**Kick-off: wooden propeller-driven car kit**

Our client, a consumer brand for construction toys, wants a small wooden car that a child builds and then drives with an electric propeller. It is for children of eight and up, at home or in a school workshop. We make it under contract, 30,000 kits a year.

**What it must do**
- Start unaided from rest on a hard, level floor and run straight. No steering or brake is wanted.
- Run on two AA cells, 3 V in all, drawing about 2 W. The family supplies the cells, so any common make may go in.
- Stand finished in a school storage tray: at most 150 mm long, 90 mm wide and 130 mm high, propeller included.
- Weigh no more than 120 g with alkaline AA cells.

**What it must survive**
- A child leaning on the cells or on whatever holds them, with 100 N.
- Running head-on into a wall at 1.5 m/s. Count 20 N forwards on the motor.
- Indoor use only.

**Safety:** EN 71-1 and EN 62115 apply.

**Building it:** a child with some adult help, wood glue and simple household tools. Nobody solders, and nobody has to measure or drill. Cells must come out without tools.

**Cost:** €3.00 for the packed kit at our door, without cells. That leaves little for special parts, and nothing for assembly here beyond counting pieces into a box.

**Our side:** we are a wooden-toy maker with a small moulding shop. Our moulds open straight in two halves and have no slides. Woodwork is done by semi-skilled staff, so accuracy has to come from fixtures and not from the operator.

Please come back with a layout, a parts list and an honest check against each point above.

The designer's answer:

## What the loads ask for

Three cases size the car.

- **Wall:** 20 N forwards at the motor. A propeller needs height, so this force has a long lever on the frame.
- **Leaning child:** 100 N down on the cells, or at one end of their holder, where one rail takes slightly more than all of it.
- **Starting:** a toy motor on 3 V gives little thrust, so weight and axle friction matter more than top speed.

## Where the propeller and the cells go

| Choice | Taken | Rejected, and why |
|---|---|---|
| Propeller position | Pusher, at the rear | At the front it would meet walls and hands first |
| Propeller size | 85 mm | 100 mm with the same room below reaches 30 + 100 = 130 mm, the whole height limit, and asks (100/85)⁵ = 2.3 times the torque at equal speed and shape |
| Frame | Ladder of 10 mm square sticks | A 4 mm plate leaves 0.8 mm of wood above and below a 2.4 mm axle hole, so it needs extra bearing blocks |
| Cells | Across the rails | Lengthwise, a 33 mm wide holder misses both rails, which are 40 mm apart, and the mast keeps it off the rear cross member |
| Wheels | Pressed on a turning axle | A loose wheel with 0.4 mm clearance on a 6.7 mm bore tilts 3.4°; an axle with that clearance across the 60 mm frame tilts 0.4° |

The rails are 115 mm long, with their outer faces 60 mm apart. Axles 104 mm apart and 28 mm wheels make the car 132 mm long and leave 9 mm under the rails.

A 45 mm mast stands on the rear cross member. With a 1 mm pad and half the motor's 15.1 mm thickness, the shaft lies 72.5 mm above the floor. The blade tips pass 11 mm above the level of the rails' tops and reach 115 mm.

## Thrust from a cheap motor

A size 130 motor drives the propeller directly. Gears would cost parts and friction, and the €3 aim has no room for them.

| | Needed | Available |
|---|---|---|
| Torque at 7,000 rpm | about 0.7 mN m | 3.5 mN m stall, about 55% of it on zinc-carbon cells: 0.55 x 3.5 x (1 − 7,000/12,000) = 0.8 mN m |
| Force to roll | 1.0 N weight x 0.035 = 0.04 N | about 0.09 N static thrust |

The thrust follows from 0.5 W at the shaft, 45% efficiency and the disc area: (2 x 1.2 x 0.0057 x 0.23²)^⅓ = 0.09 N. It is an estimate until a car runs. A nylon washer and a bronze bush inside the motor carry this thrust.

## Joints that a child can glue square

A plain glued butt gives a child nothing to align, and end grain glues poorly. Each of the five joints therefore gets one 6 x 20 mm beech dowel. Jig-drilled holes set the positions.

- **Rear cross member to rails:** 20 N x 58.5 mm = 1,170 N mm, or 585 N mm per joint. The glued 10 mm square sees 585/(0.208 x 10³) = 2.8 MPa. The dowel alone would see 14 MPa, against about 15 for beech.
- **Mast foot:** 20 N x 53.5 mm = 1,070 N mm bends the dowel to 52 MPa, against about 105.

Sticks of 10 mm leave 2 mm of wood on each side of a dowel. Sticks of 8 mm would leave 1 mm.

With 100 N on the holder's end wall, one rail carries 107 N. It bends to 107 x 44 x 60/104 = 2,700 N mm, or 16 MPa. Clear pine breaks at about 80.

## Wheels that go on by hand and stay on

The axle is plain 2 mm wire. The wheel's bore guides it at 2.05 mm, and only the last 2.2 mm grips, at 1.92 mm. The push is estimated at 55 N. How firmly the wheel still holds once the PP has relaxed needs a pull test. The axle bottoms in the bore, which sets 1.6 mm of total side play without measuring.

## What each piece is made of

| Piece | Count | Material | Process, and what it asks of the shape |
|---|---|---|---|
| Rail | 2 | Pine | Sawn strip; all holes from one face, in one jig |
| Front, rear cross member | 1 each | Pine | Sawn; the same end holes, and one through hole in the rear member |
| Mast | 1 | Pine | Sawn; foot hole and cross hole |
| Axle | 2 | C45 steel, nickel plated | Wire cut and pointed in a header |
| Wheel | 4 | PP | Injection moulded; tread stepped so that two halves open |
| Propeller | 1 | PP | Injection moulded; parted along the blade edges |
| Holder tape, motor tape | 2, 1 | Foam | Die-cut |

One planed strip serves all five sticks. At 120,000 wheels and 30,000 propellers a year, a mould for each is worth having.

**Bought:** motor, dowels, a 2.5 x 160 mm cable tie, and a two-cell holder complete with contacts, slide switch and leads, rated 2.5 A, with a resettable fuse in the red lead. The complete holder removes factory wiring and all soldering.

## Keeping wires out of the blades

The holder's leads are 1.2 mm thick. They leave through holes that grip them and rise ahead of the mast, more than 15 mm from the blades as laid, though nothing clips them there. Their bared ends twist through the motor's lugs. The exposed metal at the holder's end away from the switch belongs to one link between the cells, so bridging it shorts nothing.

The holder's maker fits the fuse in the red lead, in a sleeve of 8 x 14 mm that hangs behind the holder. It holds 0.9 A and trips at about twice that, which cannot separate 0.6 A running from about 1.15 A blocked on zinc-carbon cells. On stiff alkaline cells it can: there the motor settles near 8,500 rpm, where it gives and the propeller takes 1.0 mN m, and draws 0.6 + 2.1 x (1.0 − 0.7)/3.5 = 0.8 A, against up to 2.1 A blocked. A holder rated 1.5 A would fall 0.6 A short of that, so this one is rated 2.5 A.

## Building and servicing

1. Glue dowels and both cross members to one rail, then add the second rail, flat on the table.
2. Glue the mast on its dowel, with its faces flush with the cross member's, since one dowel doesn't stop it from turning.
3. Press one wheel on each axle, pass the axle through the rails and press on the other. Countersinks on the rails' inner faces catch the axle between the rails.
4. Tape the holder across the rails.
5. Press the propeller on the motor with the shaft's far end supported. Tape the motor to the mast, tie it and trim the tie.
6. Twist on the leads and snap in the cells. If the car runs backward, swap the leads.

Cells lift out by hand. Untwisting the leads, cutting the tie and peeling the tape frees the motor.

## Check against the brief

| Target | Verdict |
|---|---|
| 150 x 90 x 130 mm | Met before the guard is added: 132 x 85 x 115 mm with the propeller's full sweep; the wheels span 80.6 mm |
| 120 g | Met by estimate before the guard is added: 59 g kit + 46 g alkaline cells = 105 g, which leaves 15 g for the guard |
| Starts unaided, runs straight | To be tested: 0.09 N against 0.04 N, and the motor is aimed by eye |
| Any common AA cells | To be tested: the holder's 2.5 A covers the 2.1 A that alkaline cells can push through a blocked motor, but starting and running with the fuse are unproven |
| Indoor use | Met: the bare pine stays dry, and the axles are plated |
| 3 V, about 2 W | 3 V met; power to be tested, 0.6 A x 3 V = 1.8 W expected on zinc-carbon cells and 0.8 A x 3 V = 2.4 W on stiff alkaline ones. That is a fifth over, so the propeller has to take less power when it is reworked for the guard, or the client has to agree to the excess |
| 100 N lean | To be tested. The rails hold. One wheel takes 100 x 64/71.6 x 60/104 = 52 N. At 6.6 mm from the rail, that puts about 440 MPa in the axle, not far below the yield of drawn wire, so it may take a set; if it does, it needs harder wire. The holder is unproven |
| Wall at 1.5 m/s | To be tested. The mast's dowel holds by calculation, at 52 MPa against about 105. The rear joints hold by calculation too, though a rear dowel without its glued butt would have only about 1 MPa to spare. If they fail in the test, they need thicker sticks and dowels. The thin pine round the dowels, the front wheels and their axle, which meet the wall first, the motor's tape at 20/81 = 0.25 MPa, and the holder's tapes and clips are unproven |
| EN 71-1, EN 62115 | Missed while the propeller has no guard; the rest to be tested |
| Household tools; no soldering, measuring or drilling | Met; holder and motor are placed by eye. Supporting the motor shaft needs a thin rod and an adult |
| Cells out without tools | Met |
| Two-half moulds, accuracy from fixtures | Met |
| €3.00 | Not costed: prices for every piece and for packing are needed before release. One strip size, direct drive and the complete holder serve it; the guard and the fuse add to it. No assembly at the factory: met as drawn, since motor and holder come complete and the child joins the rest |

**Weak spots, of which I accept only the last**
The model doesn't have the propeller's guard yet: it still shows the 85 mm propeller without one.
- The propeller has no guard, and its tips move at 31 m/s, or 38 m/s on stiff alkaline cells. The blades have blunt 0.9 mm edges and rounded tips, but the safety test decides. Before that test, the propeller needs a guard that keeps fingers and loose leads out from every side; the 90 mm width leaves it (90 − 85)/2 = 2.5 mm a side, so the propeller may have to shrink, and its thrust must be worked out again in any case, since the guard stands in its air.
- A blocked motor turns about 2 W into heat on zinc-carbon cells, and up to 3 V x 2.1 A = 6 W on stiff alkaline ones, until someone switches it off or, on alkaline cells only, the fuse trips. How hot the motor gets at the 1.8 A that the fuse may let pass has to be tested.
- The fuse's resistance costs some thrust, so starting and running with it have to be tested on both kinds of cell. It also lowers the blocked current: from 3/1.8 − 3/2.1 = 0.24 Ω upward, the fuse may not trip on a blocked motor even with stiff alkaline cells.
- A tripped fuse keeps itself hot, at roughly 100 °C inside, until someone switches the car off, and it hangs where a child can touch it. How hot its sleeve gets has to be tested; if it gets too hot to touch, the fuse needs a cover.
- In the rear cross member, the points of the end holes come within 0.7 mm of the mast's hole. The dowels don't bear there.

design.py (build123d, millimetres) builds the pieces and their assembly, and ends with product, the parts list, where each made piece names the folder of its shop programs. Its other words: bodies: what moves as one, the first standing still; joins: how the copies of a body hold; joints: a tree, each at 0 in the pose drawn; holds_by: the pair that keeps a setting, or hand, or load; flexible: thin and springy; stops: copies that meet at the end of a range; rolls: how it runs on the floor; cables: drawn only; order: each copy with the way it comes from, and how far; show: about six seconds of the product at work; along: threaded on before the wire is fixed; in_place: wound, tied or threaded where it sits; yearly: how many are made in a year; spec: the ratings, loads, sizes and flows of such a product; drives: what moves each axis; tolerances: datums, sizes and fits that matter, by piece. Part 1 of 2:

FILE: design.py
import math

from build123d import *

# The car: x forward, y to its left, z up.

DRAFT = 0.5  # least draft of the mouldings, degrees
ROOT_R = 0.5  # in their inside corners
UP = (Align.CENTER, Align.CENTER, Align.MIN)
DOWN = (Align.CENTER, Align.CENTER, Align.MAX)

# Frame: square pine sticks
STICK, STICK_R = 10, 0.5  # planed strip with eased edges
RAIL_L = 115
FRAME_W = 60
CROSS_L = FRAME_W - 2 * STICK
CROSS_X = 35  # the cross members' middles, from the car's middle
MAST_H = 45
AXLE_X = 52
AXLE_HOLE = 2.4
AXLE_HOLE_MOUTH = 3.4  # countersunk to lead the axle in
TIE_HOLE = 3.2
TIE_HOLE_DOWN = 9  # under the mast's top
# Each joint is a glued butt on one beech dowel. 20 N on the motor twists each rear joint with 585 N mm: 2.8 MPa in the glued butt,
# or 14 MPa in the dowel alone (beech bears about 15). It bends the mast's dowel, taken alone, to 52 MPa (beech bears about 105).
DOWEL_D, DOWEL_L, DOWEL_CHAMFER = 6, 20, 0.5
DOWEL_PLAY, GLUE_ROOM = 0.05, 0.5  # off the dowel's diameter, and beyond its end
DOWEL_IN_RAIL, DOWEL_LEAD, DRILL_POINT = 6, 0.3, 118  # each hole has a lead-in, and ends in the drill's point

# Running gear
AXLE_D, AXLE_L, AXLE_CHAMFER = 2, 75, 0.3
WHEEL_BORE = 2.05  # clears the plain axle and guides it
WHEEL_GRIP_D, WHEEL_GRIP_L = 1.92, 2.2  # only the bore's far end grips, so that a wheel goes on by hand
WHEEL_GRIP_BAND = [-0.035, 0.03]  # under and over: the widest bore still grips the thinnest axle
WHEEL_BORE_L, BORE_LEAD = 6.7, 0.3  # the axle bottoms in it, which leaves 1.6 of side play
WHEEL_D, WHEEL_W, WHEEL_WALL = 28, 9, 1.5
CROWN, SHOULDER_R = 0.3, 1.2  # the tread falls off to rounded shoulders
FACE_D, FACE_PROUD = 22, 0.3
FACE_GAP = 0.6  # groove between disc and tyre
SPOKES, SPOKE_W = 6, 2.4
WINDOW_IN, WINDOW_OUT, WINDOW_R = 4.7, 9.3, 0.9
SPOKE_RIB_W, SPOKE_RIB_H = 1, 1
NUT_DIMPLE_D, NUT_DIMPLE_R = 1.2, 3.5
CAP_RING_IN, CAP_RING_OUT = 1.4, 2.1
FACE_RELIEF = 0.4  # depth of ring, dimples and groove
BOSS_D, BOSS_PROUD = 4.8, 0.5  # the hub runs against the rail
SIPES, SIPE_W, TREAD_DEPTH = 54, 0.6, 0.2
BAND_W, BAND_STEP = 2.8, 0.15  # the running band; the tread's ring lines are steps down from it, which draw from the mould
SIPE_START = 2  # from the tread's middle
WHEEL_CLOCK = 53

# Propeller: z along the shaft, from the hub's rim toward the spinner
BLADES = 3
PROP_D = 85
HUB_D, HUB_L, HUB_WALL, HUB_DRAFT, SPINNER_H = 18, 7, 1.3, 1, 4
RAMP_START, RAMP_END, RAMP_H = -4, 5.5, 3  # behind each blade the hub's side rises over the spinner to a tooth: from y to y, and how far
PROP_BOSS_D, PROP_CORE_D = 4.2, 1.2  # the boss is cored out beyond the shoulder that the shaft stops on
PROP_BORE, GRIP_RIBS, GRIP_RIB_D, GRIP_D = 2.1, 3, 0.8, 1.8  # ribs in the bore crush on the plain 2 mm shaft
PROP_GAP = 2  # from the can's front to the hub's rim
BLADE_EDGE = 0.9  # land at the leading and trailing edge
PROP_CLOCK = 15
TIP_L, TIP_W, TIP_Y = 9, 8.5, -0.2  # the oval that rounds a blade's tip
# radius; leading edge y, z; trailing edge y, z; camber of the suction face. The pitch, about 33 mm, suits the motor
BLADE_ROWS = [
    (5, -4.7, 2, 4.5, 5.6, 0.6),
    (14.5, -6.6, 2, 4.3, 5.2, 0.6),
    (24, -6.8, 2.1, 3.9, 4.4, 0.5),
    (33.5, -5.4, 2.3, 3.4, 3.7, 0.4),
    (43, -2.6, 2.4, 2.8, 3.1, 0.2),
]

# Motor, size 130: z along the shaft from the can's front, flats toward y
CAN_D, CAN_FLATS, CAN_L, CAN_WALL = 20.1, 15.1, 20, 0.5
CAN_BOSS_D, CAN_BOSS_H = 6.1, 1.6
CAN_EDGE_R, CAP_EDGE_R = 0.9, 1.8
CAN_TAB_W, CAN_TAB_L, CAN_TAB_RELIEF = 2.6, 2, 0.9
CAP_L, CAP_WALL, CAP_SPIGOT = 5, 1.2, 1.5
CAP_BOSS_D, CAP_BOSS_H, CAP_BOSS_FLAT, CAP_HOLE = 10, 2.5, 3.6, 3.2
BRUSH_BLOCK_W, BRUSH_BLOCK_H, BRUSH_BLOCK_R = 8.6, 1.4, 1  # on the cap's flat, between the lugs
SHAFT_D, SHAFT_L, SHAFT_OUT = 2, 36, 9
BUSH_D, BUSH_L, BUSH_PLAY = CAN_BOSS_D - 2 * CAN_WALL, 2, 0.04
MAGNET_BORE, MAGNET_W, MAGNET_L = 13.4, 11, 12
POLES, CORE_D, CORE_L, CORE_Z = 3, 12.6, 8, -9.5
POLE_NECK, POLE_SHOE, POLE_GAP, CORE_HUB_D = 1.8, 1, 2, 4.4
INSULATOR_T, SLEEVE_D, SLEEVE_L = 0.4, 3.2, 3.7
COIL_IN, COIL_OUT, COIL_BUILD = 2.4, 4.3, 2.1
COMMUTATOR_D, COMMUTATOR_L, SEGMENT_T, SEGMENT_ARC = 3.8, 4.6, 0.3, 105
WASHER_D, WASHER_T = 3.6, 0.3
BRUSH_T, BRUSH_W, BRUSH_Z = 0.2, 2, -21.2
LUG_X, LUG_H, LUG_HOLE = 5, 2.5, 0.9
MOTOR_X = -45  # the can's front on the car

# Cable tie 2.5 x 160: the loop round motor and mast is 75 long
TIE_W, TIE_T, TIE_TAIL = 2.5, 1, 4.5
TIE_HEAD = (4.7, 5, 3.6)

# Cells: AA, IEC R6
CELL_D, CELL_L, CELL_NUB_D, CELL_NUB_H = 14.3, 50.3, 5.1, 1.2
CELL_PITCH = 15.6

# Holder, bought complete with contacts, switch and two leads: origin under the tray's middle, the cells along y
HOLDER_L, HOLDER_W, HOLDER_H, HOLDER_WALL = 58, 33, 14.5, 1.3
HOLDER_X = 8  # its middle on the car
SIDE_H, END_R = 7, 3.5
BAY_R = 1.4  # where the low sides rise into end walls and clips
CLIP_L, CLIP_H, CLIP_BARB = 16, 13.5, 0.9
CLIP_WINDOW = 2.5  # in the floor, under the barb
DIVIDER_T, DIVIDER_H, DIVIDER_L = 1.1, 10.5, 48  # level with the barbs, it leaves a gate of 13.6 for cells of 13.9 to 14.5
CRADLE_T, CRADLE_YS, CRADLE_D = 1, (-19, -13, 13, 19), 14.6  # ribs inside the low sides
GUIDE_H, GUIDE_T, GUIDE_LIP, GUIDE_PLAY = 11, 1.1, 1.2, 0.2
TAIL_SLOT_W, TAIL_NOTCH_H = 3.4, 0.9
LUG_ROOM_X = -12  # rear end of the room behind the far wall that shields the minus lug
SWITCH_PLAY = 0.1  # a side, in its pocket behind the far wall
HOOK_X, HOOK_W, HOOK_H, HOOK_BARB = 2, 5, 0.9, 0.7  # two hooks over its plate keep it in there

# Contacts: origin on the back face, on the cell's axis; z toward the cell, y up
PLATE_T, PLATE_W, PLATE_TOP, PLATE_R = 0.4, 9, 4.5, 1
PIP_D, PIP_H = 2.8, 0.6  # meets the cell's nub, or seats the spring
TAIL_W, TAIL_OUT, TAIL_R, TAIL_TIP_R = 3, 3, 0.4, 0.5
TAIL_TOP = 0.6  # the link's two tails, above the holder's underside
TERMINAL_LUG_TOP = 2.5  # the terminals' solder lugs, likewise
SPRING_D, SPRING_WIRE = 4.8, 0.4  # 9 long when free, it presses the cell with about 4 N

# Slide switch: origin on top of its plate, travel along x
SWITCH_PLATE, SWITCH_HOLES, SWITCH_HOLE_D = (23, 6, 0.5), 19, 2.2
SWITCH_BODY = (11.5, 6, 6)
SWITCH_PIN, SWITCH_PITCH = (0.5, 1.6, 2.8), 4
KNOB, KNOB_H, SWITCH_TRAVEL = 3, 4.5, 3
SWITCH_X, SWITCH_SEAT = 4.5, 10  # on the holder: its middle, and the pocket's rim

# Double-sided foam tape, and leads
TAPE_T, TAPE_R, TAPE_W = 1, 0.5, STICK - 2 * STICK_R
HOLDER_TAPE = (36, TAPE_W)
MOTOR_TAPE = (TAPE_W, TAPE_W)
LEAD_D, CORE_WIRE_D = 1.2, 0.5
LEAD_OUT = 3.5  # a lead runs straight so far from its hole in the holder
# Where the leads hang, on the car: the bared end from the motor's lug, then the insulated run
PLUS_BARE = [(-23.8, 7, 81), (-23.7, 9, 79.8)]
PLUS_LEAD = [(-23.5, 11, 77), (-23.5, 12.3, 72), (-26, 10, 60), (-28.5, 6, 49), (-28.5, 2, 39.5), (-27, 1, 31.5), (-23, 1.5, 27.5), (-19, 4, 26)]
FUSE_D, FUSE = 8, [(-17, 7, 25), (-16, 21, 24.5)]  # its sleeve in the red lead, drawn round for the room that the flat fuse needs whichever way it turns
FUSE_LEAD = [(-13.5, 30, 22.8)]  # from there on to the holder
MINUS_BARE = [(-23.6, -7, 81), (-22.5, -9.6, 78.8), (-21.3, -11.4, 75)]
MINUS_LEAD = [(-20.7, -12.3, 70), (-21, -12, 63), (-23.5, -12, 53), (-24.5, -12, 40), (-22.5, -12, 32), (-19.5, -10.5, 25), (-16, -6.5, 22.3), (-14, -1, 24.2),
              (-13.5, 4.5, 29), (-13, 12, 32), (-12, 18, 33), (-12.5, 24.5, 31), (-12.5, 28.7, 26)]

# Places that follow from the sizes
AXLE_Z = WHEEL_D / 2
RAIL_Y = (FRAME_W - STICK) / 2
DECK_Z = AXLE_Z + STICK / 2
CROSS_HOLE_L, MAST_HOLE_L = DOWEL_L - DOWEL_IN_RAIL + GLUE_ROOM, DOWEL_L - STICK + GLUE_ROOM
WHEEL_Y = AXLE_L / 2 - WHEEL_BORE_L + BOSS_PROUD
MOTOR_Z = DECK_Z + MAST_H + TAPE_T + CAN_FLATS / 2
HOLDER_Z = DECK_Z + TAPE_T
INNER_X, INNER_Y = HOLDER_W / 2 - HOLDER_WALL, HOLDER_L / 2 - HOLDER_WALL
CELL_Z = HOLDER_WALL + CELL_D / 2
CONTACT_Y = INNER_Y - PLATE_T
SPRING_L = 2 * CONTACT_Y - PIP_H - CELL_L
CELL_XS = [-CELL_PITCH / 2, CELL_PITCH / 2]
LINK_W = CELL_PITCH + PLATE_W
PLATE_FOOT, TAIL_Y, TERMINAL_LUG_Y = -CELL_D / 2, TAIL_TOP - CELL_Z, TERMINAL_LUG_TOP - CELL_Z
SWITCH_Y = HOLDER_L / 2 + SWITCH_PLAY + SWITCH_BODY[1] / 2
SWITCH_Z = SWITCH_SEAT + SWITCH_PLATE[2]
POCKET_L, POCKET_W = SWITCH_BODY[0] + 2 * SWITCH_PLAY, SWITCH_BODY[1] + 2 * SWITCH_PLAY
TERMINAL_LUG_OUT = SWITCH_Y - SWITCH_PIN[1] / 2 - INNER_Y  # the plus lug reaches the switch's front pin
LEAD_Z = TERMINAL_LUG_TOP + LEAD_D / 2
MINUS_LEAD_Y, PLUS_LEAD_Y = HOLDER_L / 2 + LEAD_D, SWITCH_Y + (SWITCH_PIN[1] + LEAD_D) / 2
COMMUTATOR_Z = CORE_Z - CORE_L / 2 - INSULATOR_T - SLEEVE_L
FRONT_WASHER_Z = CORE_Z + CORE_L / 2 + INSULATOR_T + SLEEVE_L
REAR_WASHER_Z = COMMUTATOR_Z - COMMUTATOR_L - WASHER_T
REAR_BUSH_Z = REAR_WASHER_Z - 0.2 - BUSH_L


def lean(height, degrees=DRAFT):
    """How far a drafted face draws back over a height."""
    return height * math.tan(math.radians(degrees))


# ---------------------------------------------------------------- frame


def strip(length, along):
    """A length of planed strip, about the origin of the plane that it runs square to."""
    with BuildPart() as stick:
        with BuildSketch(along):
            RectangleRounded(STICK, STICK, STICK_R)
        extrude(amount=length / 2, both=True)
    return stick.part


def dowel_hole(depth):
    """Drilled down from the origin, at full size to the depth."""
    r = DOWEL_D / 2
    point = r / math.tan(math.radians(DRILL_POINT / 2))
    with BuildPart() as hole:
        with BuildSketch(Plane.XZ):
            Polygon((0, 0), (0, -depth - point), (r, -depth), (r, -DOWEL_LEAD), (r + DOWEL_LEAD, 0), align=None)
        revolve()
    return hole.part


def make_rail():
    """Grain along x; the face at +z looks toward the other rail."""
    with BuildPart() as rail:
        add(strip(RAIL_L, Plane.YZ))
        with Locations((-AXLE_X, 0, STICK / 2), (AXLE_X, 0, STICK / 2)):
            CounterSinkHole(AXLE_HOLE / 2, AXLE_HOLE_MOUTH / 2, counter_sink_angle=90)
        with Locations((-CROSS_X, 0, STICK / 2), (CROSS_X, 0, STICK / 2)):
            add(dowel_hole(DOWEL_IN_RAIL), mode=Mode.SUBTRACT)
    return rail.part


def make_front_cross_member():
    """Grain along y."""
    with BuildPart() as member:
        add(strip(CROSS_L, Plane.XZ))
        with Locations(*[Plane((0, side * CROSS_L / 2, 0), z_dir=(0, side, 0)) for side in (-1, 1)]):
            add(dowel_hole(CROSS_HOLE_L), mode=Mode.SUBTRACT)
    return member.part


def make_rear_cross_member():
    with BuildPart() as member:
        add(make_front_cross_member())
        with Locations((0, 0, STICK / 2)):  # the mast's dowel goes right through
            add(dowel_hole(STICK), mode=Mode.SUBTRACT)
    return member.part


def make_mast():
    """Grain along z, from its foot."""
    with BuildPart() as mast:
        add(strip(MAST_H, Plane.XY.offset(MAST_H / 2)))
        add(dowel_hole(MAST_HOLE_L), rotation=(180, 0, 0), mode=Mode.SUBTRACT)
        with Locations(Plane.XZ * Pos(0, MAST_H - TIE_HOLE_DOWN)):
            Hole(TIE_HOLE / 2)
    return mast.part


def make_dowel():
    with BuildPart() as dowel:
        Cylinder((DOWEL_D - DOWEL_PLAY) / 2, DOWEL_L, align=UP)
        chamfer(dowel.edges().filter_by(GeomType.CIRCLE), DOWEL_CHAMFER)
    return dowel.part


def tape(length, width):
    with BuildPart() as pad:
        with BuildSketch():
            RectangleRounded(length, width, TAPE_R)
        extrude(amount=TAPE_T)
    return pad.part


def make_holder_tape():
    return tape(*HOLDER_TAPE)


def make_motor_tape():
    return tape(*MOTOR_TAPE)


# ---------------------------------------------------------------- running gear


def make_axle():
    with BuildPart() as axle:
        Cylinder(AXLE_D / 2, AXLE_L)
        chamfer(axle.edges().filter_by(GeomType.CIRCLE), AXLE_CHAMFER)
    return axle.part


def wheel_bore():
    """The blind bore for the axle: lead-in, guide and grip."""
    guide, grip, floor = WHEEL_BORE / 2, WHEEL_GRIP_D / 2, WHEEL_BORE_L - BOSS_PROUD
    with BuildPart() as bore:
        with BuildSketch(Plane.XZ):
            Polygon((0, -BOSS_PROUD), (guide + BORE_LEAD, -BOSS_PROUD), (guide, BORE_LEAD - BOSS_PROUD), (guide, floor - WHEEL_GRIP_L - BORE_LEAD),
                    (grip, floor - WHEEL_GRIP_L), (grip, floor), (0, floor), align=None)
        revolve()
    return bore.part


def make_wheel():
    """Axis z, from the tyre's open side to the spoked face."""
    r, side, back, mid = WHEEL_D / 2, WHEEL_W - FACE_PROUD, WHEEL_W - FACE_PROUD - WHEEL_WALL, WHEEL_W / 2
    rim, face = r - CROWN - WHEEL_WALL, FACE_D / 2
    with BuildPart() as wheel:
        with BuildSketch(Plane.XZ) as section:
            Polygon(
                (0, -BOSS_PROUD), (BOSS_D / 2 - lean(back + BOSS_PROUD, 1), -BOSS_PROUD), (BOSS_D / 2, back), (rim, back), (rim + lean(back, 1), 0),
                (r - CROWN, 0), (r - BAND_STEP, mid - BAND_W / 2), (r, mid - BAND_W / 2), (r, mid + BAND_W / 2), (r - BAND_STEP, mid + BAND_W / 2),
                (r - CROWN, side), (face + FACE_GAP, side), (face + FACE_GAP - 0.1, side - FACE_RELIEF),
                (face + 0.1, side - FACE_RELIEF), (face, WHEEL_W), (0, WHEEL_W), align=None)
            shoulders = section.vertices().filter_by(lambda v: abs(v.X - (r - CROWN)) < 0.01).sort_by(Axis.Y)
            fillet(shoulders[-1], SHOULDER_R)
            fillet(section.vertices().filter_by(lambda v: abs(v.X - (r - CROWN)) < 0.01 and abs(v.Y) < 0.01), SHOULDER_R / 2)
            fillet(section.vertices().filter_by(lambda v: abs(v.Y - back) < 0.01), ROOT_R)
            with Locations(((CAP_RING_IN + CAP_RING_OUT) / 2, WHEEL_W)):  # ring round the hub cap
                Rectangle(CAP_RING_OUT - CAP_RING_IN, 2 * FACE_RELIEF, mode=Mode.SUBTRACT)
        revolve()
        with BuildSketch(Plane.XY.offset(back)):  # a rib behind each spoke
            with PolarLocations((rim + BOSS_D / 2) / 2, SPOKES, 180 / SPOKES):
                Rectangle(rim - BOSS_D / 2 + 1, SPOKE_RIB_W)
        extrude(amount=-SPOKE_RIB_H, taper=3)
        with BuildSketch(mode=Mode.PRIVATE) as window:
            Circle(WINDOW_OUT)
            apex, half = SPOKE_W / 2 / math.sin(math.pi / SPOKES), math.tan(math.pi / SPOKES)
            Polygon((WINDOW_IN, (apex - WINDOW_IN) * half), (r, (apex - r) * half), (r, (r - apex) * half), (WINDOW_IN, (WINDOW_IN - apex) * half), align=None, mode=Mode.INTERSECT)
            fillet(window.vertices(), WINDOW_R)
        with BuildSketch(Plane.XY.offset(back)):
            with PolarLocations(0, SPOKES):
                add(window.sketch)
        extrude(amount=WHEEL_W - back, mode=Mode.SUBTRACT)
        with Locations((0, 0, WHEEL_W)):  # dimples for wheel nuts
            with PolarLocations(NUT_DIMPLE_R, SPOKES):
                Hole(NUT_DIMPLE_D / 2, FACE_RELIEF)
        with BuildPart(mode=Mode.PRIVATE) as sipes:  # one across each shoulder
            with BuildSketch(Plane.XZ):
                start, floor = SIPE_START, r - CROWN - TREAD_DEPTH
                Polygon((r, mid + start), (r, WHEEL_W), (floor - SHOULDER_R, WHEEL_W), (floor - SHOULDER_R, side - TREAD_DEPTH / 2), (floor - SHOULDER_R / 3, side - SHOULDER_R / 2), (floor, mid + start), align=None)
                Polygon((r, mid - start), (floor + 0.1, mid - start), (floor, 0), (r, 0), align=None)
            extrude(amount=SIPE_W, both=True)
            with BuildSketch(Plane.YZ):  # they widen outward, for draft
                wide, narrow = SIPE_W / 2, SIPE_W / 2 - lean(mid, 2)
                Polygon((-wide, 0), (wide, 0), (narrow, mid), (wide, WHEEL_W), (-wide, WHEEL_W), (-narrow, mid), align=None)
            extrude(amount=WHEEL_D, mode=Mode.INTERSECT)
        with PolarLocations(0, SIPES):
            add(sipes.part, mode=Mode.SUBTRACT)
        add(wheel_bore(), mode=Mode.SUBTRACT)
    return wheel.part


# ---------------------------------------------------------------- propeller


def hub_body(wall=0):
    """The hub with its spinner, or with a wall the room inside it."""
    r, top = HUB_D / 2 - wall, HUB_L + SPINNER_H - wall
    with BuildPart() as hub:
        with BuildSketch(Plane.XZ):
            with BuildLine():
                Polyline((0, top), (0, 0), (r, 0), (r - lean(HUB_L, HUB_DRAFT), HUB_L))
                EllipticalCenterArc((0, HUB_L), r - lean(HUB_L, HUB_DRAFT), top - HUB_L, start_angle=0, arc_size=90)
            make_face()
        revolve()
    return hub.part


def blade():
    """One blade along x: flat pressure face toward the spinner, cambered face toward the motor."""
    with BuildPart() as one:
        for radius, lead_y, lead_z, trail_y, trail_z, camber in BLADE_ROWS:
            with BuildSketch(Plane.YZ.offset(radius)):
                with BuildLine():
                    e = BLADE_EDGE / 2
                    Polyline((lead_y, lead_z - e), (lead_y, lead_z + e), (trail_y, trail_z + e), (trail_y, trail_z - e))
                    ThreePointArc((trail_y, trail_z - e), ((lead_y + trail_y) / 2, (lead_z + trail_z) / 2 - e - camber), (lead_y, lead_z - e))
                make_face()
        loft()
        with BuildSketch():
            Rectangle(PROP_D - TIP_L, HUB_D)
            with Locations(((PROP_D - TIP_L) / 2, TIP_Y)):
                Ellipse(TIP_L / 2, TIP_W / 2)
        extrude(amount=HUB_L, mode=Mode.INTERSECT)
    return one.part


def hub_ramp():
    """The tooth that the hub's side rises to behind the blade along x."""
    with BuildPart() as ramp:
        with BuildSketch(Plane.YZ):
            Polygon((RAMP_START, HUB_L), (RAMP_START, HUB_L - 1), (RAMP_END + lean(RAMP_H + 1, 5), HUB_L - 1), (RAMP_END, HUB_L + RAMP_H), align=None)
        extrude(amount=HUB_D / 2)
        Cone(HUB_D / 2 - 0.1, HUB_D / 2 - 0.1 - lean(HUB_L + RAMP_H, HUB_DRAFT), HUB_L + RAMP_H, align=UP, mode=Mode.INTERSECT)
    return ramp.part


def make_propeller():
    with BuildPart() as propeller:
        add(hub_body())
        with PolarLocations(0, BLADES):
            add(blade())
            add(hub_ramp())
        add(hub_body(HUB_WALL), mode=Mode.SUBTRACT)
        boss_l = HUB_L + SPINNER_H - HUB_WALL / 2
        Cone(PROP_BOSS_D / 2, PROP_BOSS_D / 2 + lean(boss_l, HUB_DRAFT), boss_l, align=UP)
        with BuildSketch():
            Circle(PROP_BORE / 2)
            with PolarLocations((GRIP_D + GRIP_RIB_D) / 2, GRIP_RIBS):
                Circle(GRIP_RIB_D / 2, mode=Mode.SUBTRACT)
        extrude(amount=SHAFT_OUT - PROP_GAP, mode=Mode.SUBTRACT)
        Cone(PROP_BORE / 2 + BORE_LEAD, GRIP_D / 2 - 0.05, 2 * BORE_LEAD, align=UP, mode=Mode.SUBTRACT)
        Cylinder(PROP_CORE_D / 2, HUB_L + SPINNER_H - HUB_WALL, align=UP, mode=Mode.SUBTRACT)
    return propeller.part


# ---------------------------------------------------------------- motor, a bought unit


def can_outline(inset=0):
    with BuildSketch() as outline:
        Circle(CAN_D / 2 - inset)
        Rectangle(CAN_D + 1, CAN_FLATS - 2 * inset, mode=Mode.INTERSECT)
    return outline.sketch


def can_prism(top, length, inset=0):
    with BuildPart() as prism:
        with BuildSketch(Plane.XY.offset(top)):
            add(can_outline(inset))
        extrude(amount=-length)
    return prism.part


def make_motor_can():
    with BuildPart() as can:
        add(can_prism(0, CAN_L))
        fillet(can.faces().sort_by(Axis.Z)[-1].edges(), CAN_EDGE_R)
        Cylinder(CAN_BOSS_D / 2, CAN_BOSS_H, align=UP)
        add(can_prism(-CAN_WALL, CAN_L, CAN_WALL), mode=Mode.SUBTRACT)
        with Locations((0, 0, CAN_BOSS_H - CAN_WALL)):
            Cylinder(BUSH_D / 2, BUSH_L, align=DOWN, mode=Mode.SUBTRACT)
        Hole(SHAFT_D / 2 + 0.4)
        with PolarLocations(CAN_D / 2, 2):
            with Locations((0, 0, -2.5)):  # lanced stops for the magnets
                Box(0.6, CAN_TAB_W, 1.5, mode=Mode.SUBTRACT)
            with Locations(*[(0, side * (CAN_TAB_W + CAN_TAB_RELIEF) / 2, -CAN_L) for side in (-1, 1)]):  # reliefs beside the tabs
                Box(4 * CAN_WALL, CAN_TAB_RELIEF, CAN_TAB_RELIEF, align=UP, mode=Mode.SUBTRACT)
            with Locations((-CAN_WALL * 0.75, 0, -CAN_L)):  # closing tabs
                Box(CAN_WALL, CAN_TAB_W, CAN_TAB_L, align=DOWN)
            with Locations((-CAN_WALL * 1.25, 0, -CAN_L - CAN_TAB_L + CAN_WALL)):
                Box(2 * CAN_WALL, CAN_TAB_W, CAN_WALL, align=DOWN)
    return can.part


def make_motor_end_cap():
    end = -CAN_L - CAP_L
    with BuildPart() as cap:
        add(can_prism(-CAN_L, CAP_L))
        fillet(cap.faces().sort_by(Axis.Z)[0].edges(), CAP_EDGE_R)
        with BuildPart() as block:
            with Locations((0, CAN_FLATS / 2 + BRUSH_BLOCK_H, end)):
                Box(BRUSH_BLOCK_W, BRUSH_BLOCK_H + CAP_EDGE_R + 1, CAP_L, align=(Align.CENTER, Align.MAX, Align.MIN))
            fillet(block.faces().sort_by(Axis.Y)[-1].edges().sort_by(Axis.Z)[:3], BRUSH_BLOCK_R)
        add(can_prism(-CAN_L + CAP_SPIGOT, CAP_SPIGOT, CAN_WALL))
        with BuildSketch(Plane.XY.offset(end)):
            Circle(CAP_BOSS_D / 2)
            with Locations((0, CAP_BOSS_FLAT + CAP_BOSS_D / 2)):
                Rectangle(CAP_BOSS_D, CAP_BOSS_D, mode=Mode.SUBTRACT)
        extrude(amount=-CAP_BOSS_H)
        fillet(cap.faces().sort_by(Axis.Z)[0].edges(), 0.6)
        add(can_prism(-CAN_L + CAP_SPIGOT, CAP_SPIGOT - CAN_L - REAR_BUSH_Z - BUSH_L + 0.3, CAN_WALL + CAP_WALL), mode=Mode.SUBTRACT)  # brush room
        with Locations((0, 0, REAR_BUSH_Z)):
            Cylinder(BUSH_D / 2, BUSH_L, align=UP, mode=Mode.SUBTRACT)
        with Locations((0, 0, -CAN_L)):  # the shaft's end shows in the boss
            Hole(CAP_HOLE / 2, CAP_L + CAP_BOSS_H)
        with PolarLocations(CAN_D / 2, 2):  # notches for the can's tabs
            with Locations((0, 0, -CAN_L)):
                Box(2.5 * CAN_WALL, CAN_TAB_W + 0.4, CAP_L, align=DOWN, mode=Mode.SUBTRACT)
            with Locations((0, 0, -CAN_L - CAN_TAB_L + CAN_WALL)):
                Box(4.5 * CAN_WALL, CAN_TAB_W + 0.4, CAP_L, align=DOWN, mode=Mode.SUBTRACT)
        with Locations(*[(x, CAN_FLATS / 2, BRUSH_Z) for x in (-LUG_X, LUG_X)]):  # slits that grip the brushes
            Box(BRUSH_T, 2 * (CAN_WALL + CAP_WALL) + 1, BRUSH_W, mode=Mode.SUBTRACT)
        with Locations((0, CAP_BOSS_FLAT - 1.1, end - CAP_BOSS_H)):  # oil slot
            Box(3, 0.6, 1, mode=Mode.SUBTRACT)
    return cap.part


def make_motor_brush():
    """A copper leaf from its solder lug down past the commutator."""
    inside, touch = CAN_FLATS / 2 - CAN_WALL - CAP_WALL - 0.6, COMMUTATOR_D / 2
    path = [(LUG_X - BRUSH_T / 2, CAN_FLATS / 2 + LUG_H), (LUG_X - BRUSH_T / 2, inside), (touch, 1.5), (touch, -2)]
    with BuildPart() as brush:
        with BuildSketch():
            Polygon(*path, *[(x + BRUSH_T, y) for x, y in reversed(path)], align=None)
        extrude(amount=BRUSH_W / 2, both=True)
        with Locations(Plane.YZ * Pos(CAN_FLATS / 2 + LUG_H / 2, 0)):
            Hole(LUG_HOLE / 2)
    return brush.part


def make_motor_magnet():
    with BuildPart() as magnet:
        with BuildSketch():
            Circle(CAN_D / 2 - CAN_WALL)
            Circle(MAGNET_BORE / 2, mode=Mode.SUBTRACT)
            Rectangle(CAN_D, MAGNET_W, align=(Align.MIN, Align.CENTER), mode=Mode.INTERSECT)
        extrude(amount=MAGNET_L / 2, both=True)
    return magnet.part


def make_motor_magnet_clip():
    """A U of spring wire that lies along a flat and bears on both magnets."""
    half, wire = math.sqrt((MAGNET_BORE / 2) ** 2 - (MAGNET_W / 2) ** 2) + 1.2, 0.6
    with BuildPart() as clip:
        with BuildSketch(Plane.XZ):
            RectangleRounded(2 * half, MAGNET_L + 2, 2)
            RectangleRounded(2 * (half - wire), MAGNET_L + 2 - 2 * wire, 2 - wire, mode=Mode.SUBTRACT)
            with Locations((0, -MAGNET_L / 2)):
                Rectangle(CAN_D, 4, mode=Mode.SUBTRACT)
        extrude(amount=(CAN_FLATS - MAGNET_W) / 2 - CAN_WALL)
    return clip.part


def ring(outer, bore, length):
    with BuildPart() as part:
        Cylinder(outer / 2, length, align=UP)
        Hole(bore / 2)
    return part.part


def make_motor_bush():
    return ring(BUSH_D, SHAFT_D + BUSH_PLAY, BUSH_L)


def make_motor_washer():
    return ring(WASHER_D, SHAFT_D, WASHER_T)


def make_motor_shaft():
    with BuildPart() as shaft:
        with Locations((0, 0, SHAFT_OUT)):
            Cylinder(SHAFT_D / 2, SHAFT_L, align=DOWN)
        chamfer(shaft.edges().filter_by(GeomType.CIRCLE), 0.2)
    return shaft.part


def lamination():
    with BuildSketch() as star:
        Circle(CORE_D / 2)
        Circle(CORE_D / 2 - POLE_SHOE, mode=Mode.SUBTRACT)
        with PolarLocations(CORE_D / 2, POLES, 180 / POLES):
            Rectangle(4 * POLE_SHOE, POLE_GAP, mode=Mode.SUBTRACT)
        with PolarLocations(CORE_D / 4, POLES):
            Rectangle(CORE_D / 2 - POLE_SHOE, POLE_NECK)
        Circle(CORE_HUB_D / 2)
        Circle(SHAFT_D / 2, mode=Mode.SUBTRACT)
    return star.sketch


def make_motor_core():
    with BuildPart() as core:
        extrude(lamination(), CORE_L / 2, both=True)
    return core.part


def make_motor_insulator():
    with BuildPart() as insulator:
        extrude(lamination(), INSULATOR_T)
        add(ring(SLEEVE_D, SHAFT_D, INSULATOR_T + SLEEVE_L))
    return insulator.part


def make_motor_coil():
    """Wound round the pole that points along x."""
    long = CORE_L + 2 * INSULATOR_T
    with BuildPart() as coil:
        with BuildSketch(Plane.YZ.offset(COIL_IN)):
            RectangleRounded(POLE_NECK + 2 * COIL_BUILD, long + 2 * COIL_BUILD, COIL_BUILD)
            Rectangle(POLE_NECK, long, mode=Mode.SUBTRACT)
        extrude(amount=COIL_OUT - COIL_IN)
    return coil.part


def make_motor_commutator_hub():
    return ring(COMMUTATOR_D - 2 * SEGMENT_T, SHAFT_D, COMMUTATOR_L)


def make_motor_commutator_segment():
    with BuildPart() as segment:
        with BuildSketch(Plane.XZ):
            with Locations((COMMUTATOR_D / 2, 0)):
                Rectangle(SEGMENT_T, COMMUTATOR_L, align=(Align.MAX, Align.MIN))
        revolve(revolution_arc=SEGMENT_ARC)
    return segment.part


def make_cable_tie():
    """Drawn tight round the motor and through the mast; origin on the motor's axis, which runs along x."""
    r, flat = CAN_D / 2, CAN_FLATS / 2
    mouth = Vector(STICK / 2, -(flat + TAPE_T + TIE_HOLE_DOWN) + math.sqrt(TIE_HOLE**2 - TIE_W**2) / 2)
    touch = math.atan2(mouth.Y, mouth.X) + math.acos(r / mouth.length)
    tangent, corner = Vector(r * math.cos(touch), r * math.sin(touch)), Vector(math.sqrt(r * r - flat * flat), flat)
    with BuildPart() as tie:
        with BuildSketch(Plane.YZ):
            with BuildSketch(mode=Mode.PRIVATE) as bundle:
                with BuildLine():
                    Polyline((0, mouth.Y), mouth, tangent)
                    RadiusArc(tangent, corner, -r)
                    Line(corner, (0, flat))
                    mirror(about=Plane.YZ)
                make_face()
            add(offset(bundle.sketch, TIE_T, mode=Mode.PRIVATE))
            add(bundle.sketch, mode=Mode.SUBTRACT)
        extrude(amount=TIE_W / 2, both=True)
        with BuildPart() as head:
            with Locations((0, corner.X + TIE_T, flat)):
                Box(*TIE_HEAD, align=UP)
            fillet(head.edges().filter_by(Axis.Z), TIE_T)
            fillet(head.faces().sort_by(Axis.Z)[-1].edges(), TIE_T / 3)
        with Locations((0, corner.X + TIE_T, flat + TIE_HEAD[2])):  # the trimmed tail
            Box(TIE_W, TIE_T, TIE_TAIL, align=UP)
    return tie.part


# ---------------------------------------------------------------- cells, and their holder, a bought unit


def make_cell():
    with BuildPart() as cell:
        Cylinder(CELL_D / 2, CELL_L - CELL_NUB_H, align=UP)
        chamfer(cell.edges().filter_by(GeomType.CIRCLE), 0.4)
        Cylinder(CELL_NUB_D / 2, CELL_L, align=UP)
    return cell.part


def clip_section():
    """Across a side clip, as (x, z): the inner face follows the cell up to the barb."""
    x, grip = CELL_PITCH / 2, CELL_D / 2 + 0.05
    barb_x = x + CELL_D / 2 - CLIP_BARB
    barb_z = CELL_Z + math.sqrt(grip**2 - (barb_x - x) ** 2)
    return (INNER_X + lean(CELL_Z), 0), (INNER_X, CELL_Z), (barb_x, barb_z), (barb_x + 0.2, CLIP_H), (barb_x + 1.1, CLIP_H), (HOLDER_W / 2 - lean(CELL_Z), CELL_Z), (HOLDER_W / 2, 0)


def make_holder():
    """Open tray for two AA cells (IEC R6, 14.5 x 50.5 at most), with the switch's pocket behind its far wall."""
    foot, waist, barb, tip_in, tip_out, back, heel = clip_section()
    with BuildPart() as holder:
        with BuildSketch():
            Rectangle(HOLDER_W, HOLDER_L)
        extrude(amount=HOLDER_H, taper=DRAFT)
        fillet(holder.edges().filter_by(Axis.Y).group_by(Axis.Z)[-1], END_R)
        with BuildPart(mode=Mode.SUBTRACT) as room:
            with BuildSketch(Plane.XY.offset(HOLDER_WALL)):
                Rectangle(2 * INNER_X, 2 * INNER_Y)
            extrude(amount=HOLDER_H, taper=-DRAFT)
            fillet(room.edges().filter_by(Axis.Y).group_by(Axis.Z)[0], ROOT_R)
        with BuildSketch(Plane.YZ) as bays:  # the sides are low, so that fingers reach the cells
            low, high, top = INNER_Y + lean(SIDE_H - HOLDER_WALL), INNER_Y + lean(HOLDER_H), HOLDER_H + HOLDER_WALL
            Polygon((CLIP_L / 2, SIDE_H), (low, SIDE_H), (high, top), (CLIP_L / 2, top), align=None)
            fillet(bays.vertices().group_by(Axis.Y)[0], BAY_R)
            mirror(about=Plane.YZ)
        extrude(amount=HOLDER_W, both=True, mode=Mode.SUBTRACT)
        with BuildSketch():  # room for the clips, and the windows under them
            with PolarLocations(HOLDER_W / 2, 2):
                Rectangle(2 * (HOLDER_WALL + CLIP_WINDOW), CLIP_L)
        extrude(amount=HOLDER_H, mode=Mode.SUBTRACT)
        with BuildPart(mode=Mode.PRIVATE) as clip:
            with BuildSketch(Plane.XZ):
                with BuildLine():
                    Polyline(back, heel, foot, waist)
                    RadiusArc(waist, barb, -CELL_D / 2)
                    Polyline(barb, tip_in, tip_out)
                    RadiusArc(tip_out, back, CELL_D)
                make_face()
            extrude(amount=CLIP_L / 2, both=True)
        with PolarLocations(0, 2):
            add(clip.part)
        with BuildSketch(Plane.XY.offset(HOLDER_WALL)):
            Rectangle(DIVIDER_T, DIVIDER_L)
        extrude(amount=DIVIDER_H, taper=DRAFT)
        with BuildSketch(*[Plane.XZ.offset(y) for y in CRADLE_YS]):
            with Locations((0, HOLDER_WALL)):
                Rectangle(2 * INNER_X + HOLDER_WALL, SIDE_H - 2 * HOLDER_WALL, align=(Align.CENTER, Align.MIN))
            with Locations(*[(x, CELL_Z) for x in CELL_XS]):
                Circle(CRADLE_D / 2, mode=Mode.SUBTRACT)
        extrude(amount=CRADLE_T / 2, both=True)
        guides = [(side * LINK_W / 2, side, end) for side in (-1, 1) for end in (-1, 1)]  # x of a plate's edge, its outward way, the holder's end
        guides += [(side * (CELL_PITCH - PLATE_W) / 2, -side, 1) for side in (-1, 1)]
        for edge, way, end in guides:
            slot, wall = CONTACT_Y - GUIDE_PLAY, INNER_Y + HOLDER_WALL / 2
            corners = [(0, wall), (0, slot), (-GUIDE_LIP, slot), (-GUIDE_LIP, slot - GUIDE_T), (GUIDE_T, slot - GUIDE_T), (GUIDE_T, wall)]
            with BuildSketch(Plane.XY.offset(HOLDER_WALL)):
                Polygon(*[(edge + way * (u + GUIDE_PLAY), end * v) for u, v in corners[::way * end]], align=None)
            extrude(amount=GUIDE_H - HOLDER_WALL, taper=DRAFT)
        with Locations(*[(x, -INNER_Y, 0) for x in CELL_XS]):  # ways for the link's tails
            Box(TAIL_SLOT_W, HOLDER_WALL, HOLDER_WALL, align=(Align.CENTER, Align.MIN, Align.MIN), mode=Mode.SUBTRACT)
            Box(TAIL_SLOT_W, 2 * HOLDER_WALL, TAIL_NOTCH_H, align=(Align.CENTER, Align.MAX, Align.MIN), mode=Mode.SUBTRACT)
        add(switch_pocket())
        with Locations(*[(x, HOLDER_L / 2 - HOLDER_WALL / 2, TERMINAL_LUG_TOP - PLATE_T / 2) for x in CELL_XS]):  # and for the terminals' lugs
            Box(TAIL_SLOT_W, 2 * HOLDER_WALL, 3 * PLATE_T, mode=Mode.SUBTRACT)
    return holder.part


def switch_pocket():
    """Two rooms with a floor: one holds the switch and the plus lug, the other the minus lug. The leads leave by holes that grip them."""
    near, rear, front = HOLDER_L / 2, SWITCH_X - POCKET_L / 2, SWITCH_X + POCKET_L / 2
    with BuildPart() as pocket:
        with Locations((LUG_ROOM_X - HOLDER_WALL, near - HOLDER_WALL / 2, 0)):
            Box(front - LUG_ROOM_X + 2 * HOLDER_WALL, POCKET_W + 1.5 * HOLDER_WALL, SWITCH_SEAT, align=Align.MIN)
        fillet(pocket.edges().filter_by(Axis.Z).group_by(Axis.Y)[-1], HOLDER_WALL)
        for start, end in ((LUG_ROOM_X, rear - HOLDER_WALL), (rear, front)):
            with Locations((start, near, HOLDER_WALL)):
                Box(end - start, POCKET_W, SWITCH_SEAT, align=Align.MIN, mode=Mode.SUBTRACT)
        with BuildSketch(Plane.YZ.offset(HOOK_X) * Pos(SWITCH_Y, SWITCH_Z)):  # hooks over the switch's plate
            wall, seat = POCKET_W / 2, -SWITCH_PLATE[2]
            Polygon((wall, seat), (wall + HOLDER_WALL, seat), (wall + HOLDER_WALL, HOOK_H), (wall, HOOK_H), (wall - HOOK_BARB, 0), (wall, 0), align=None)
            mirror(about=Plane.YZ)
        extrude(amount=HOOK_W / 2, both=True)
        for y, end in ((MINUS_LEAD_Y, LUG_ROOM_X), (PLUS_LEAD_Y, rear)):
            with Locations(Plane.YZ.offset(end) * Pos(y, LEAD_Z)):
                Cylinder(LEAD_D / 2, end - LUG_ROOM_X + HOLDER_WALL, align=DOWN, mode=Mode.SUBTRACT)
    return pocket.part


def contact_plate(pips, foot):
    """A plate with an embossed pip on the axis of each cell that it serves."""
    with BuildPart() as plate:
        with BuildSketch():
            with Locations((0, (PLATE_TOP + foot) / 2)):
                RectangleRounded(pips[-1] - pips[0] + PLATE_W, PLATE_TOP - foot, PLATE_R)
        extrude(amount=PLATE_T)
        with Locations(*[(x, 0, PLATE_T) for x in pips]):
            Cone(PIP_D / 2 + PIP_H, PIP_D / 2, PIP_H, align=UP)
        with Locations(*[(x, 0, 0) for x in pips]):
            Cone(PIP_D / 2 + PIP_H, PIP_D / 2, PIP_H, align=UP, mode=Mode.SUBTRACT)
    return plate.part


def bent_tail(foot, top, out):
    """Leaves a plate's foot and is bent out through the end wall, which locks the plate."""
    with BuildPart() as tail:
        with BuildSketch(Plane.YZ) as section:
            Polygon((foot, 0), (foot, PLATE_T), (top - PLATE_T, PLATE_T), (top - PLATE_T, -out), (top, -out), (top, 0), align=None)
            fillet(section.vertices().sort_by_distance((top - PLATE_T, PLATE_T))[0], TAIL_R + PLATE_T)
            fillet(section.vertices().sort_by_distance((top, 0))[0], TAIL_R)
        extrude(amount=TAIL_W / 2, both=True)
        fillet(tail.edges().filter_by(Axis.Y).group_by(Axis.Z)[0], TAIL_TIP_R)
    return tail.part


def make_terminal():
    """Plus or minus, at the far wall; its solder lug stands free behind that wall."""
    foot = TERMINAL_LUG_Y + 2 * TAIL_R
    with BuildPart() as terminal:
        add(contact_plate([0], foot))
        add(bent_tail(foot, TERMINAL_LUG_Y, TERMINAL_LUG_OUT))
    return terminal.part


def make_link():
    """Joins the cells in series at the near wall. Both bare tails are its own, so metal laid across them shorts nothing."""
    with BuildPart() as link:
        add(contact_plate(CELL_XS, PLATE_FOOT))
        with Locations(*[(x, 0, 0) for x in CELL_XS]):
            add(bent_tail(PLATE_FOOT, TAIL_Y, TAIL_OUT))
    return link.part


def make_contact_spring():
    return ring(SPRING_D, SPRING_D - 2 * SPRING_WIRE, SPRING_L)


def make_switch_body():
    with BuildPart() as body:
        with BuildSketch():
            RectangleRounded(*SWITCH_PLATE[:2], 2)
            with GridLocations(SWITCH_HOLES, 0, 2, 1):
                Circle(SWITCH_HOLE_D / 2, mode=Mode.SUBTRACT)
        extrude(amount=-SWITCH_PLATE[2])
        Box(*SWITCH_BODY, align=DOWN)
        Box(KNOB + SWITCH_TRAVEL, KNOB + 0.2, KNOB, align=DOWN, mode=Mode.SUBTRACT)
        with Locations((0, 0, -SWITCH_BODY[2])):
            with GridLocations(SWITCH_PITCH, 0, 3, 1):
                Box(*SWITCH_PIN, align=DOWN)
    return body.part


def make_switch_knob():
    """At the rear end of its travel: off."""
    with BuildPart() as knob:
        with Locations((-SWITCH_TRAVEL / 2, 0, KNOB_H)):
            Box(KNOB, KNOB, KNOB_H + KNOB - 0.05, align=DOWN)
        chamfer(knob.faces().sort_by(Axis.Z)[-1].edges(), 0.2)
    return knob.part


# ---------------------------------------------------------------- the car

ON_MOTOR = Plane((MOTOR_X, 0, MOTOR_Z), x_dir=(0, -1, 0), z_dir=(-1, 0, 0)).location
ON_HOLDER = Pos(HOLDER_X, 0, HOLDER_Z)
ON_SWITCH = ON_HOLDER * Pos(SWITCH_X, SWITCH_Y, SWITCH_Z)
DOWEL_PLACES = [*[Pos(x, side * (CROSS_L / 2 + DOWEL_IN_RAIL), AXLE_Z) * Rot(side * 90, 0, 0) for x in (CROSS_X, -CROSS_X) for side in (-1, 1)], Pos(-CROSS_X, 0, DECK_Z - STICK)]


def on_end_wall(x, end):
    """A place on a cell's axis at the holder's near (-1) or far (1) end wall, z toward the cell."""
    return ON_HOLDER * Plane((x, end * INNER_Y, CELL_Z), x_dir=(end, 0, 0), z_dir=(0, -end, 0)).location


def on_axle(x, side):
    return Plane((x, side * WHEEL_Y, AXLE_Z), x_dir=(1, 0, 0), z_dir=(0, side, 0)).location * Rot(0, 0, -side * WHEEL_CLOCK)

if __name__ == "__main__":
    rail, dowel, wheel, axle, holder_tape = make_rail(), make_dowel(), make_wheel(), make_axle(), make_holder_tape()
    terminal, spring, cell = make_terminal(), make_contact_spring(), make_cell()
    magnet, bush, brush, washer = make_motor_magnet(), make_motor_bush(), make_motor_brush(), make_motor_washer()
    insulator, coil, segment = make_motor_insulator(), make_motor_coil(), make_motor_commutator_segment()
    assembly = Compound(children=[
        *[Pos(0, side * RAIL_Y, AXLE_Z) * Rot(side * 90, 0, 0) * rail for side in (-1, 1)],  # Rail
        Pos(CROSS_X, 0, AXLE_Z) * make_front_cross_member(),  # Front cross member-1
        Pos(-CROSS_X, 0, AXLE_Z) * make_rear_cross_member(),  # Rear cross member-1
        Pos(-CROSS_X, 0, DECK_Z) * make_mast(),  # Mast-1
        *[place * dowel for place in DOWEL_PLACES],  # Dowel
        *[Pos(x, 0, AXLE_Z) * Rot(90, 0, 0) * axle for x in (AXLE_X, -AXLE_X)],  # Axle
        *[on_axle(x, side) * wheel for x in (AXLE_X, -AXLE_X) for side in (-1, 1)],  # Wheel
        *[Pos(HOLDER_X, side * RAIL_Y, DECK_Z) * holder_tape for side in (-1, 1)],  # Holder tape
        ON_HOLDER * make_holder(),  # Holder-1
        *[on_end_wall(x, 1) * terminal for x in CELL_XS],  # Terminal
        on_end_wall(0, -1) * make_link(),  # Link-1
        *[on_end_wall(-end * CELL_PITCH / 2, end) * Pos(0, 0, PLATE_T) * spring for end in (-1, 1)],  # Contact spring
        *[on_end_wall(-end * CELL_PITCH / 2, end) * Pos(0, 0, PLATE_T + SPRING_L) * cell for end in (-1, 1)],  # Cell
        ON_SWITCH * make_switch_body(),  # Switch body-1
        ON_SWITCH * make_switch_knob(),  # Switch knob-1
        Pos(-CROSS_X, 0, DECK_Z + MAST_H) * make_motor_tape(),  # Motor tape-1
        ON_MOTOR * make_motor_can(),  # Motor can-1
        ON_MOTOR * make_motor_end_cap(),  # Motor end cap-1
        *[ON_MOTOR * Pos(0, 0, CORE_Z) * Rot(0, 0, turn) * magnet for turn in (0, 180)],  # Motor magnet
        ON_MOTOR * Pos(0, -MAGNET_W / 2, CORE_Z) * make_motor_magnet_clip(),  # Motor magnet clip-1
        *[ON_MOTOR * Pos(0, 0, z) * bush for z in (CAN_BOSS_H - CAN_WALL - BUSH_L, REAR_BUSH_Z)],  # Motor bush
        *[ON_MOTOR * Pos(0, 0, BRUSH_Z) * Rot(0, turn, 0) * brush for turn in (0, 180)],  # Motor brush
        ON_MOTOR * make_motor_shaft(),  # Motor shaft-1
        ON_MOTOR * Pos(0, 0, CORE_Z) * make_motor_core(),  # Motor core-1
        *[ON_MOTOR * Pos(0, 0, CORE_Z) * Rot(turn, 0, 0) * Pos(0, 0, CORE_L / 2) * insulator for turn in (0, 180)],  # Motor insulator
        *[ON_MOTOR * Pos(0, 0, CORE_Z) * Rot(0, 0, k * 360 / POLES) * coil for k in range(POLES)],  # Motor coil
        ON_MOTOR * Pos(0, 0, COMMUTATOR_Z - COMMUTATOR_L) * make_motor_commutator_hub(),  # Motor commutator hub-1
        *[ON_MOTOR * Pos(0, 0, COMMUTATOR_Z - COMMUTATOR_L) * Rot(0, 0, (k + 0.25) * 360 / POLES) * segment for k in range(POLES)],  # Motor commutator segment
        *[ON_MOTOR * Pos(0, 0, z) * washer for z in (FRONT_WASHER_Z, REAR_WASHER_Z)],  # Motor washer
        ON_MOTOR * Pos(0, 0, PROP_GAP) * Rot(0, 0, PROP_CLOCK - 90) * make_propeller(),  # Propeller-1
        Pos(-CROSS_X, 0, MOTOR_Z) * make_cable_tie(),  # Cable tie-1
    ])

MOTOR = "toy DC motor FA-130 with nylon end cap, 3 V, 12000 rpm, 2.1 A at stall"
HOLDER = "battery holder 2 x AA, open, clear, 58 x 33 x 14.5, with slide switch, two leads and a resettable fuse in the red one (holds 0.9 A, trips at 1.8 A), 3 V, 2.5 A"
HOLDER_UNIT = ["Holder-1", "Terminal-1", "Terminal-2", "Link-1", "Contact spring-1", "Contact spring-2", "Switch body-1", "Switch knob-1"]
DOWELLED = [*[(f"{end} cross member-1", f"Rail-{k}") for end in ("Front", "Rear") for k in (1, 2)], ("Mast-1", "Rear cross member-1")]
STATOR = ["Motor can-1", "Motor end cap-1", "Motor magnet-1", "Motor magnet-2", "Motor magnet clip-1", "Motor bush-1", "Motor bush-2", "Motor brush-1", "Motor brush-2"]
ROTOR = ["Motor shaft-1", "Motor core-1", "Motor insulator-1", "Motor insulator-2", "Motor commutator hub-1", "Motor washer-1", "Motor washer-2",
         *[f"Motor {part}-{k + 1}" for part in ("coil", "commutator segment") for k in range(POLES)]]


def lead(d, finish, *points):
    """A wire along points on the frame; at each it runs from the point before toward the next."""
    way = lambda k: tuple((Vector(points[min(k + 1, len(points) - 1)]) - Vector(points[max(k - 1, 0)])).normalized())
    return {"d": d, "finish": finish, "through": [["frame", list(p), list(way(k))] for k, p in enumerate(points)]}


def motor_lug(side):
    return MOTOR_X - BRUSH_Z, side * LUG_X, MOTOR_Z + (CAN_FLATS + LUG_H - LUG_HOLE + CORE_WIRE_D) / 2


def into_holder(y, end):
    """Straight in through the hole at y in the pocket's rear wall, to the solder joint at x = end on the holder."""
    wall = LUG_ROOM_X - HOLDER_WALL
    return [(HOLDER_X + x, y, HOLDER_Z + LEAD_Z) for x in (wall - LEAD_OUT, wall, LUG_ROOM_X, end)]


product = {
    "name": "Propeller-driven wooden car kit",
    "yearly": 30000,
    "pieces": {
        "Rail": {"folder": "rail", "material": "pine", "finish": "pine"},
        "Front cross member": {"folder": "front_cross_member", "material": "pine", "finish": "pine"},
        "Rear cross member": {"folder": "rear_cross_member", "material": "pine", "finish": "pine"},
        "Mast": {"folder": "mast", "material": "pine", "finish": "pine"},
        "Axle": {"folder": "axle", "material": "steel C45", "finish": "nickel"},
        "Wheel": {"folder": "wheel", "material": "PP", "finish": "black plastic"},
        "Propeller": {"folder": "propeller", "material": "PP", "finish": "#e8383d plastic"},
        "Holder tape": {"folder": "holder_tape", "material": "foam", "finish": "white foam"},
        "Motor tape": {"folder": "motor_tape", "material": "foam", "finish": "white foam"},
        "Dowel": {"bought": "wood dowel 6 x 20, beech, plain", "material": "beech", "finish": "beech", "grams": 0.4},
        "Cell": {"bought": "CELL AA", "finish": "#d3222e paint", "grams": 15},
        "Cable tie": {"bought": "cable tie 2.5 x 160, nylon, 80 N", "material": "pa66", "finish": "natural white nylon", "grams": 0.3, "flexible": True},
        "Holder": {"bought": HOLDER, "material": "ABS", "finish": "clear", "grams": 6.5},
        "Terminal": {"bought": HOLDER, "material": "steel", "finish": "nickel", "grams": 0.3},
        "Link": {"bought": HOLDER, "material": "steel", "finish": "nickel", "grams": 0.95},
        "Contact spring": {"bought": HOLDER, "material": "spring steel", "finish": "nickel", "grams": 0.08},
        "Switch body": {"bought": HOLDER, "material": "zinc steel", "finish": "nickel", "grams": 1.2},
        "Switch knob": {"bought": HOLDER, "material": "pom", "finish": "black plastic", "grams": 0.1},
        "Motor can": {"bought": MOTOR, "material": "steel", "finish": "zinc steel", "grams": 5.3},
        "Motor end cap": {"bought": MOTOR, "material": "pa66", "finish": "#f4f2e4 plastic", "grams": 1.1},
        "Motor magnet": {"bought": MOTOR, "material": "ferrite", "finish": "dark grey", "grams": 2.1},
        "Motor magnet clip": {"bought": MOTOR, "material": "spring steel", "finish": "steel", "grams": 0.15},
        "Motor bush": {"bought": MOTOR, "material": "sintered bronze", "finish": "bronze", "grams": 0.22},
        "Motor brush": {"bought": MOTOR, "material": "copper", "finish": "copper", "grams": 0.04},
        "Motor shaft": {"bought": MOTOR, "material": "steel", "finish": "steel", "grams": 0.9},
        "Motor core": {"bought": MOTOR, "material": "electrical steel", "finish": "steel", "grams": 3.5},
        "Motor insulator": {"bought": MOTOR, "material": "pa66", "finish": "white plastic", "grams": 0.05},
        "Motor coil": {"bought": MOTOR, "material": "copper", "finish": "copper", "grams": 0.5},
        "Motor commutator hub": {"bought": MOTOR, "material": "pa66", "finish": "white plastic", "grams": 0.03},
        "Motor commutator segment": {"bought": MOTOR, "material": "copper", "finish": "copper", "grams": 0.04},
        "Motor washer": {"bought": MOTOR, "material": "pa66", "finish": "white plastic", "grams": 0.002},  # insulating: the rear one lies on the ends of the commutator's segments
    },
    "tolerances": {"Wheel": {"features": [{"at": [WHEEL_GRIP_D / 2, 0, WHEEL_BORE_L - BOSS_PROUD - WHEEL_GRIP_L / 2], "size": WHEEL_GRIP_BAND}]}},
    "bodies": {
        "frame": ["Rail-1"],
        "propeller": ["Propeller-1", *ROTOR],
        "front axle": ["Axle-1", "Wheel-1", "Wheel-2"],
        "rear axle": ["Axle-2", "Wheel-3", "Wheel-4"],
        "knob": ["Switch knob-1"],
    },
    "joins": [
        *[[*sticks, "glue"] for sticks in DOWELLED],
        *[[f"Dowel-{k + 1}", stick, "glue"] for k, sticks in enumerate(DOWELLED) for stick in sticks],
        *[[f"Wheel-{k}", f"Axle-{(k + 1) // 2}", "press"] for k in (1, 2, 3, 4)],
        # Each tape's "glue" is its own adhesive, and the foam is drawn at its free thickness
        *[[f"Holder tape-{k}", other, "glue"] for k in (1, 2) for other in (f"Rail-{k}", "Holder-1")],
        *[[f"Cell-{k}", "Holder-1", "snap"] for k in (1, 2)],
        *[["Motor tape-1", other, "glue"] for other in ("Mast-1", "Motor can-1")],
        *[["Cable tie-1", other, "tie"] for other in ("Mast-1", "Motor can-1")],  # closed by its ratchet
        ["Propeller-1", "Motor shaft-1", "press"],
    ],
    "joints": [
        {"name": "propeller", "type": "hinge", "on": "frame", "moves": "propeller", "at": [MOTOR_X, 0, MOTOR_Z], "axis": [1, 0, 0]},
        {"name": "front axle", "type": "hinge", "on": "frame", "moves": "front axle", "at": [AXLE_X, 0, AXLE_Z], "axis": [0, 1, 0]},
        {"name": "rear axle", "type": "hinge", "on": "frame", "moves": "rear axle", "at": [-AXLE_X, 0, AXLE_Z], "axis": [0, 1, 0]},
        {"name": "switch", "type": "slide", "on": "frame", "moves": "knob", "at": list(ON_SWITCH.position), "axis": [1, 0, 0], "range": [0, SWITCH_TRAVEL],
         "holds_by": ["Switch knob-1", "Switch body-1"]},
    ],
    "stops": [{"joint": "switch", "at": end, "between": ["Switch knob-1", "Switch body-1"]} for end in (0, SWITCH_TRAVEL)],
    # Direct drive. The propeller loads the motor to about 7000 rpm and gives about 0.09 N of thrust, against 0.03 N of rolling drag.
    # The wheels only roll, and the propeller has no guard. Peak is the motor's stall on a stiff 3 V; the cells give a little over half of it.
    "drives": [{"joint": "propeller", "by": ["Motor can-1", "Motor shaft-1"], "rated": 0.0007, "peak": 0.0035, "speed": 7000 * 6}],
    "rolls": {"along": [1, 0, 0], "wheels": [["front axle", "Wheel-1"], ["rear axle", "Wheel-3"]]},
    # One rail: 3 V from the two cells, joined in series by the link; 0.6 A running, 1.1 to 1.2 A at the start or when blocked (0.8 A and up to 2.1 A on stiff alkaline cells); leads of 26 AWG.
    # Plus terminal (front) > switch's front pin; its middle pin > red lead with the fuse > motor > blue lead > minus terminal (rear).
    # The holder comes with both leads on; their bared ends are twisted through the motor's lugs, red on the car's left.
    # The switch is the only stop. There is no driver, brake, encoder or sensor. Zinc-carbon cells limit the current themselves; for stiff alkaline ones there is the fuse.
    "cables": [
        lead(LEAD_D, "#e0383c plastic", PLUS_BARE[-1], *PLUS_LEAD, FUSE[0]),
        lead(FUSE_D, "black plastic", *FUSE),
        lead(LEAD_D, "#e0383c plastic", FUSE[-1], *FUSE_LEAD, *into_holder(PLUS_LEAD_Y, SWITCH_X)),
        lead(LEAD_D, "#1c4594 plastic", MINUS_BARE[-1], *MINUS_LEAD, *into_holder(MINUS_LEAD_Y, CELL_XS[0])),
        lead(CORE_WIRE_D, "copper", motor_lug(1), *PLUS_BARE),
        lead(CORE_WIRE_D, "copper", motor_lug(-1), *MINUS_BARE),
    ],
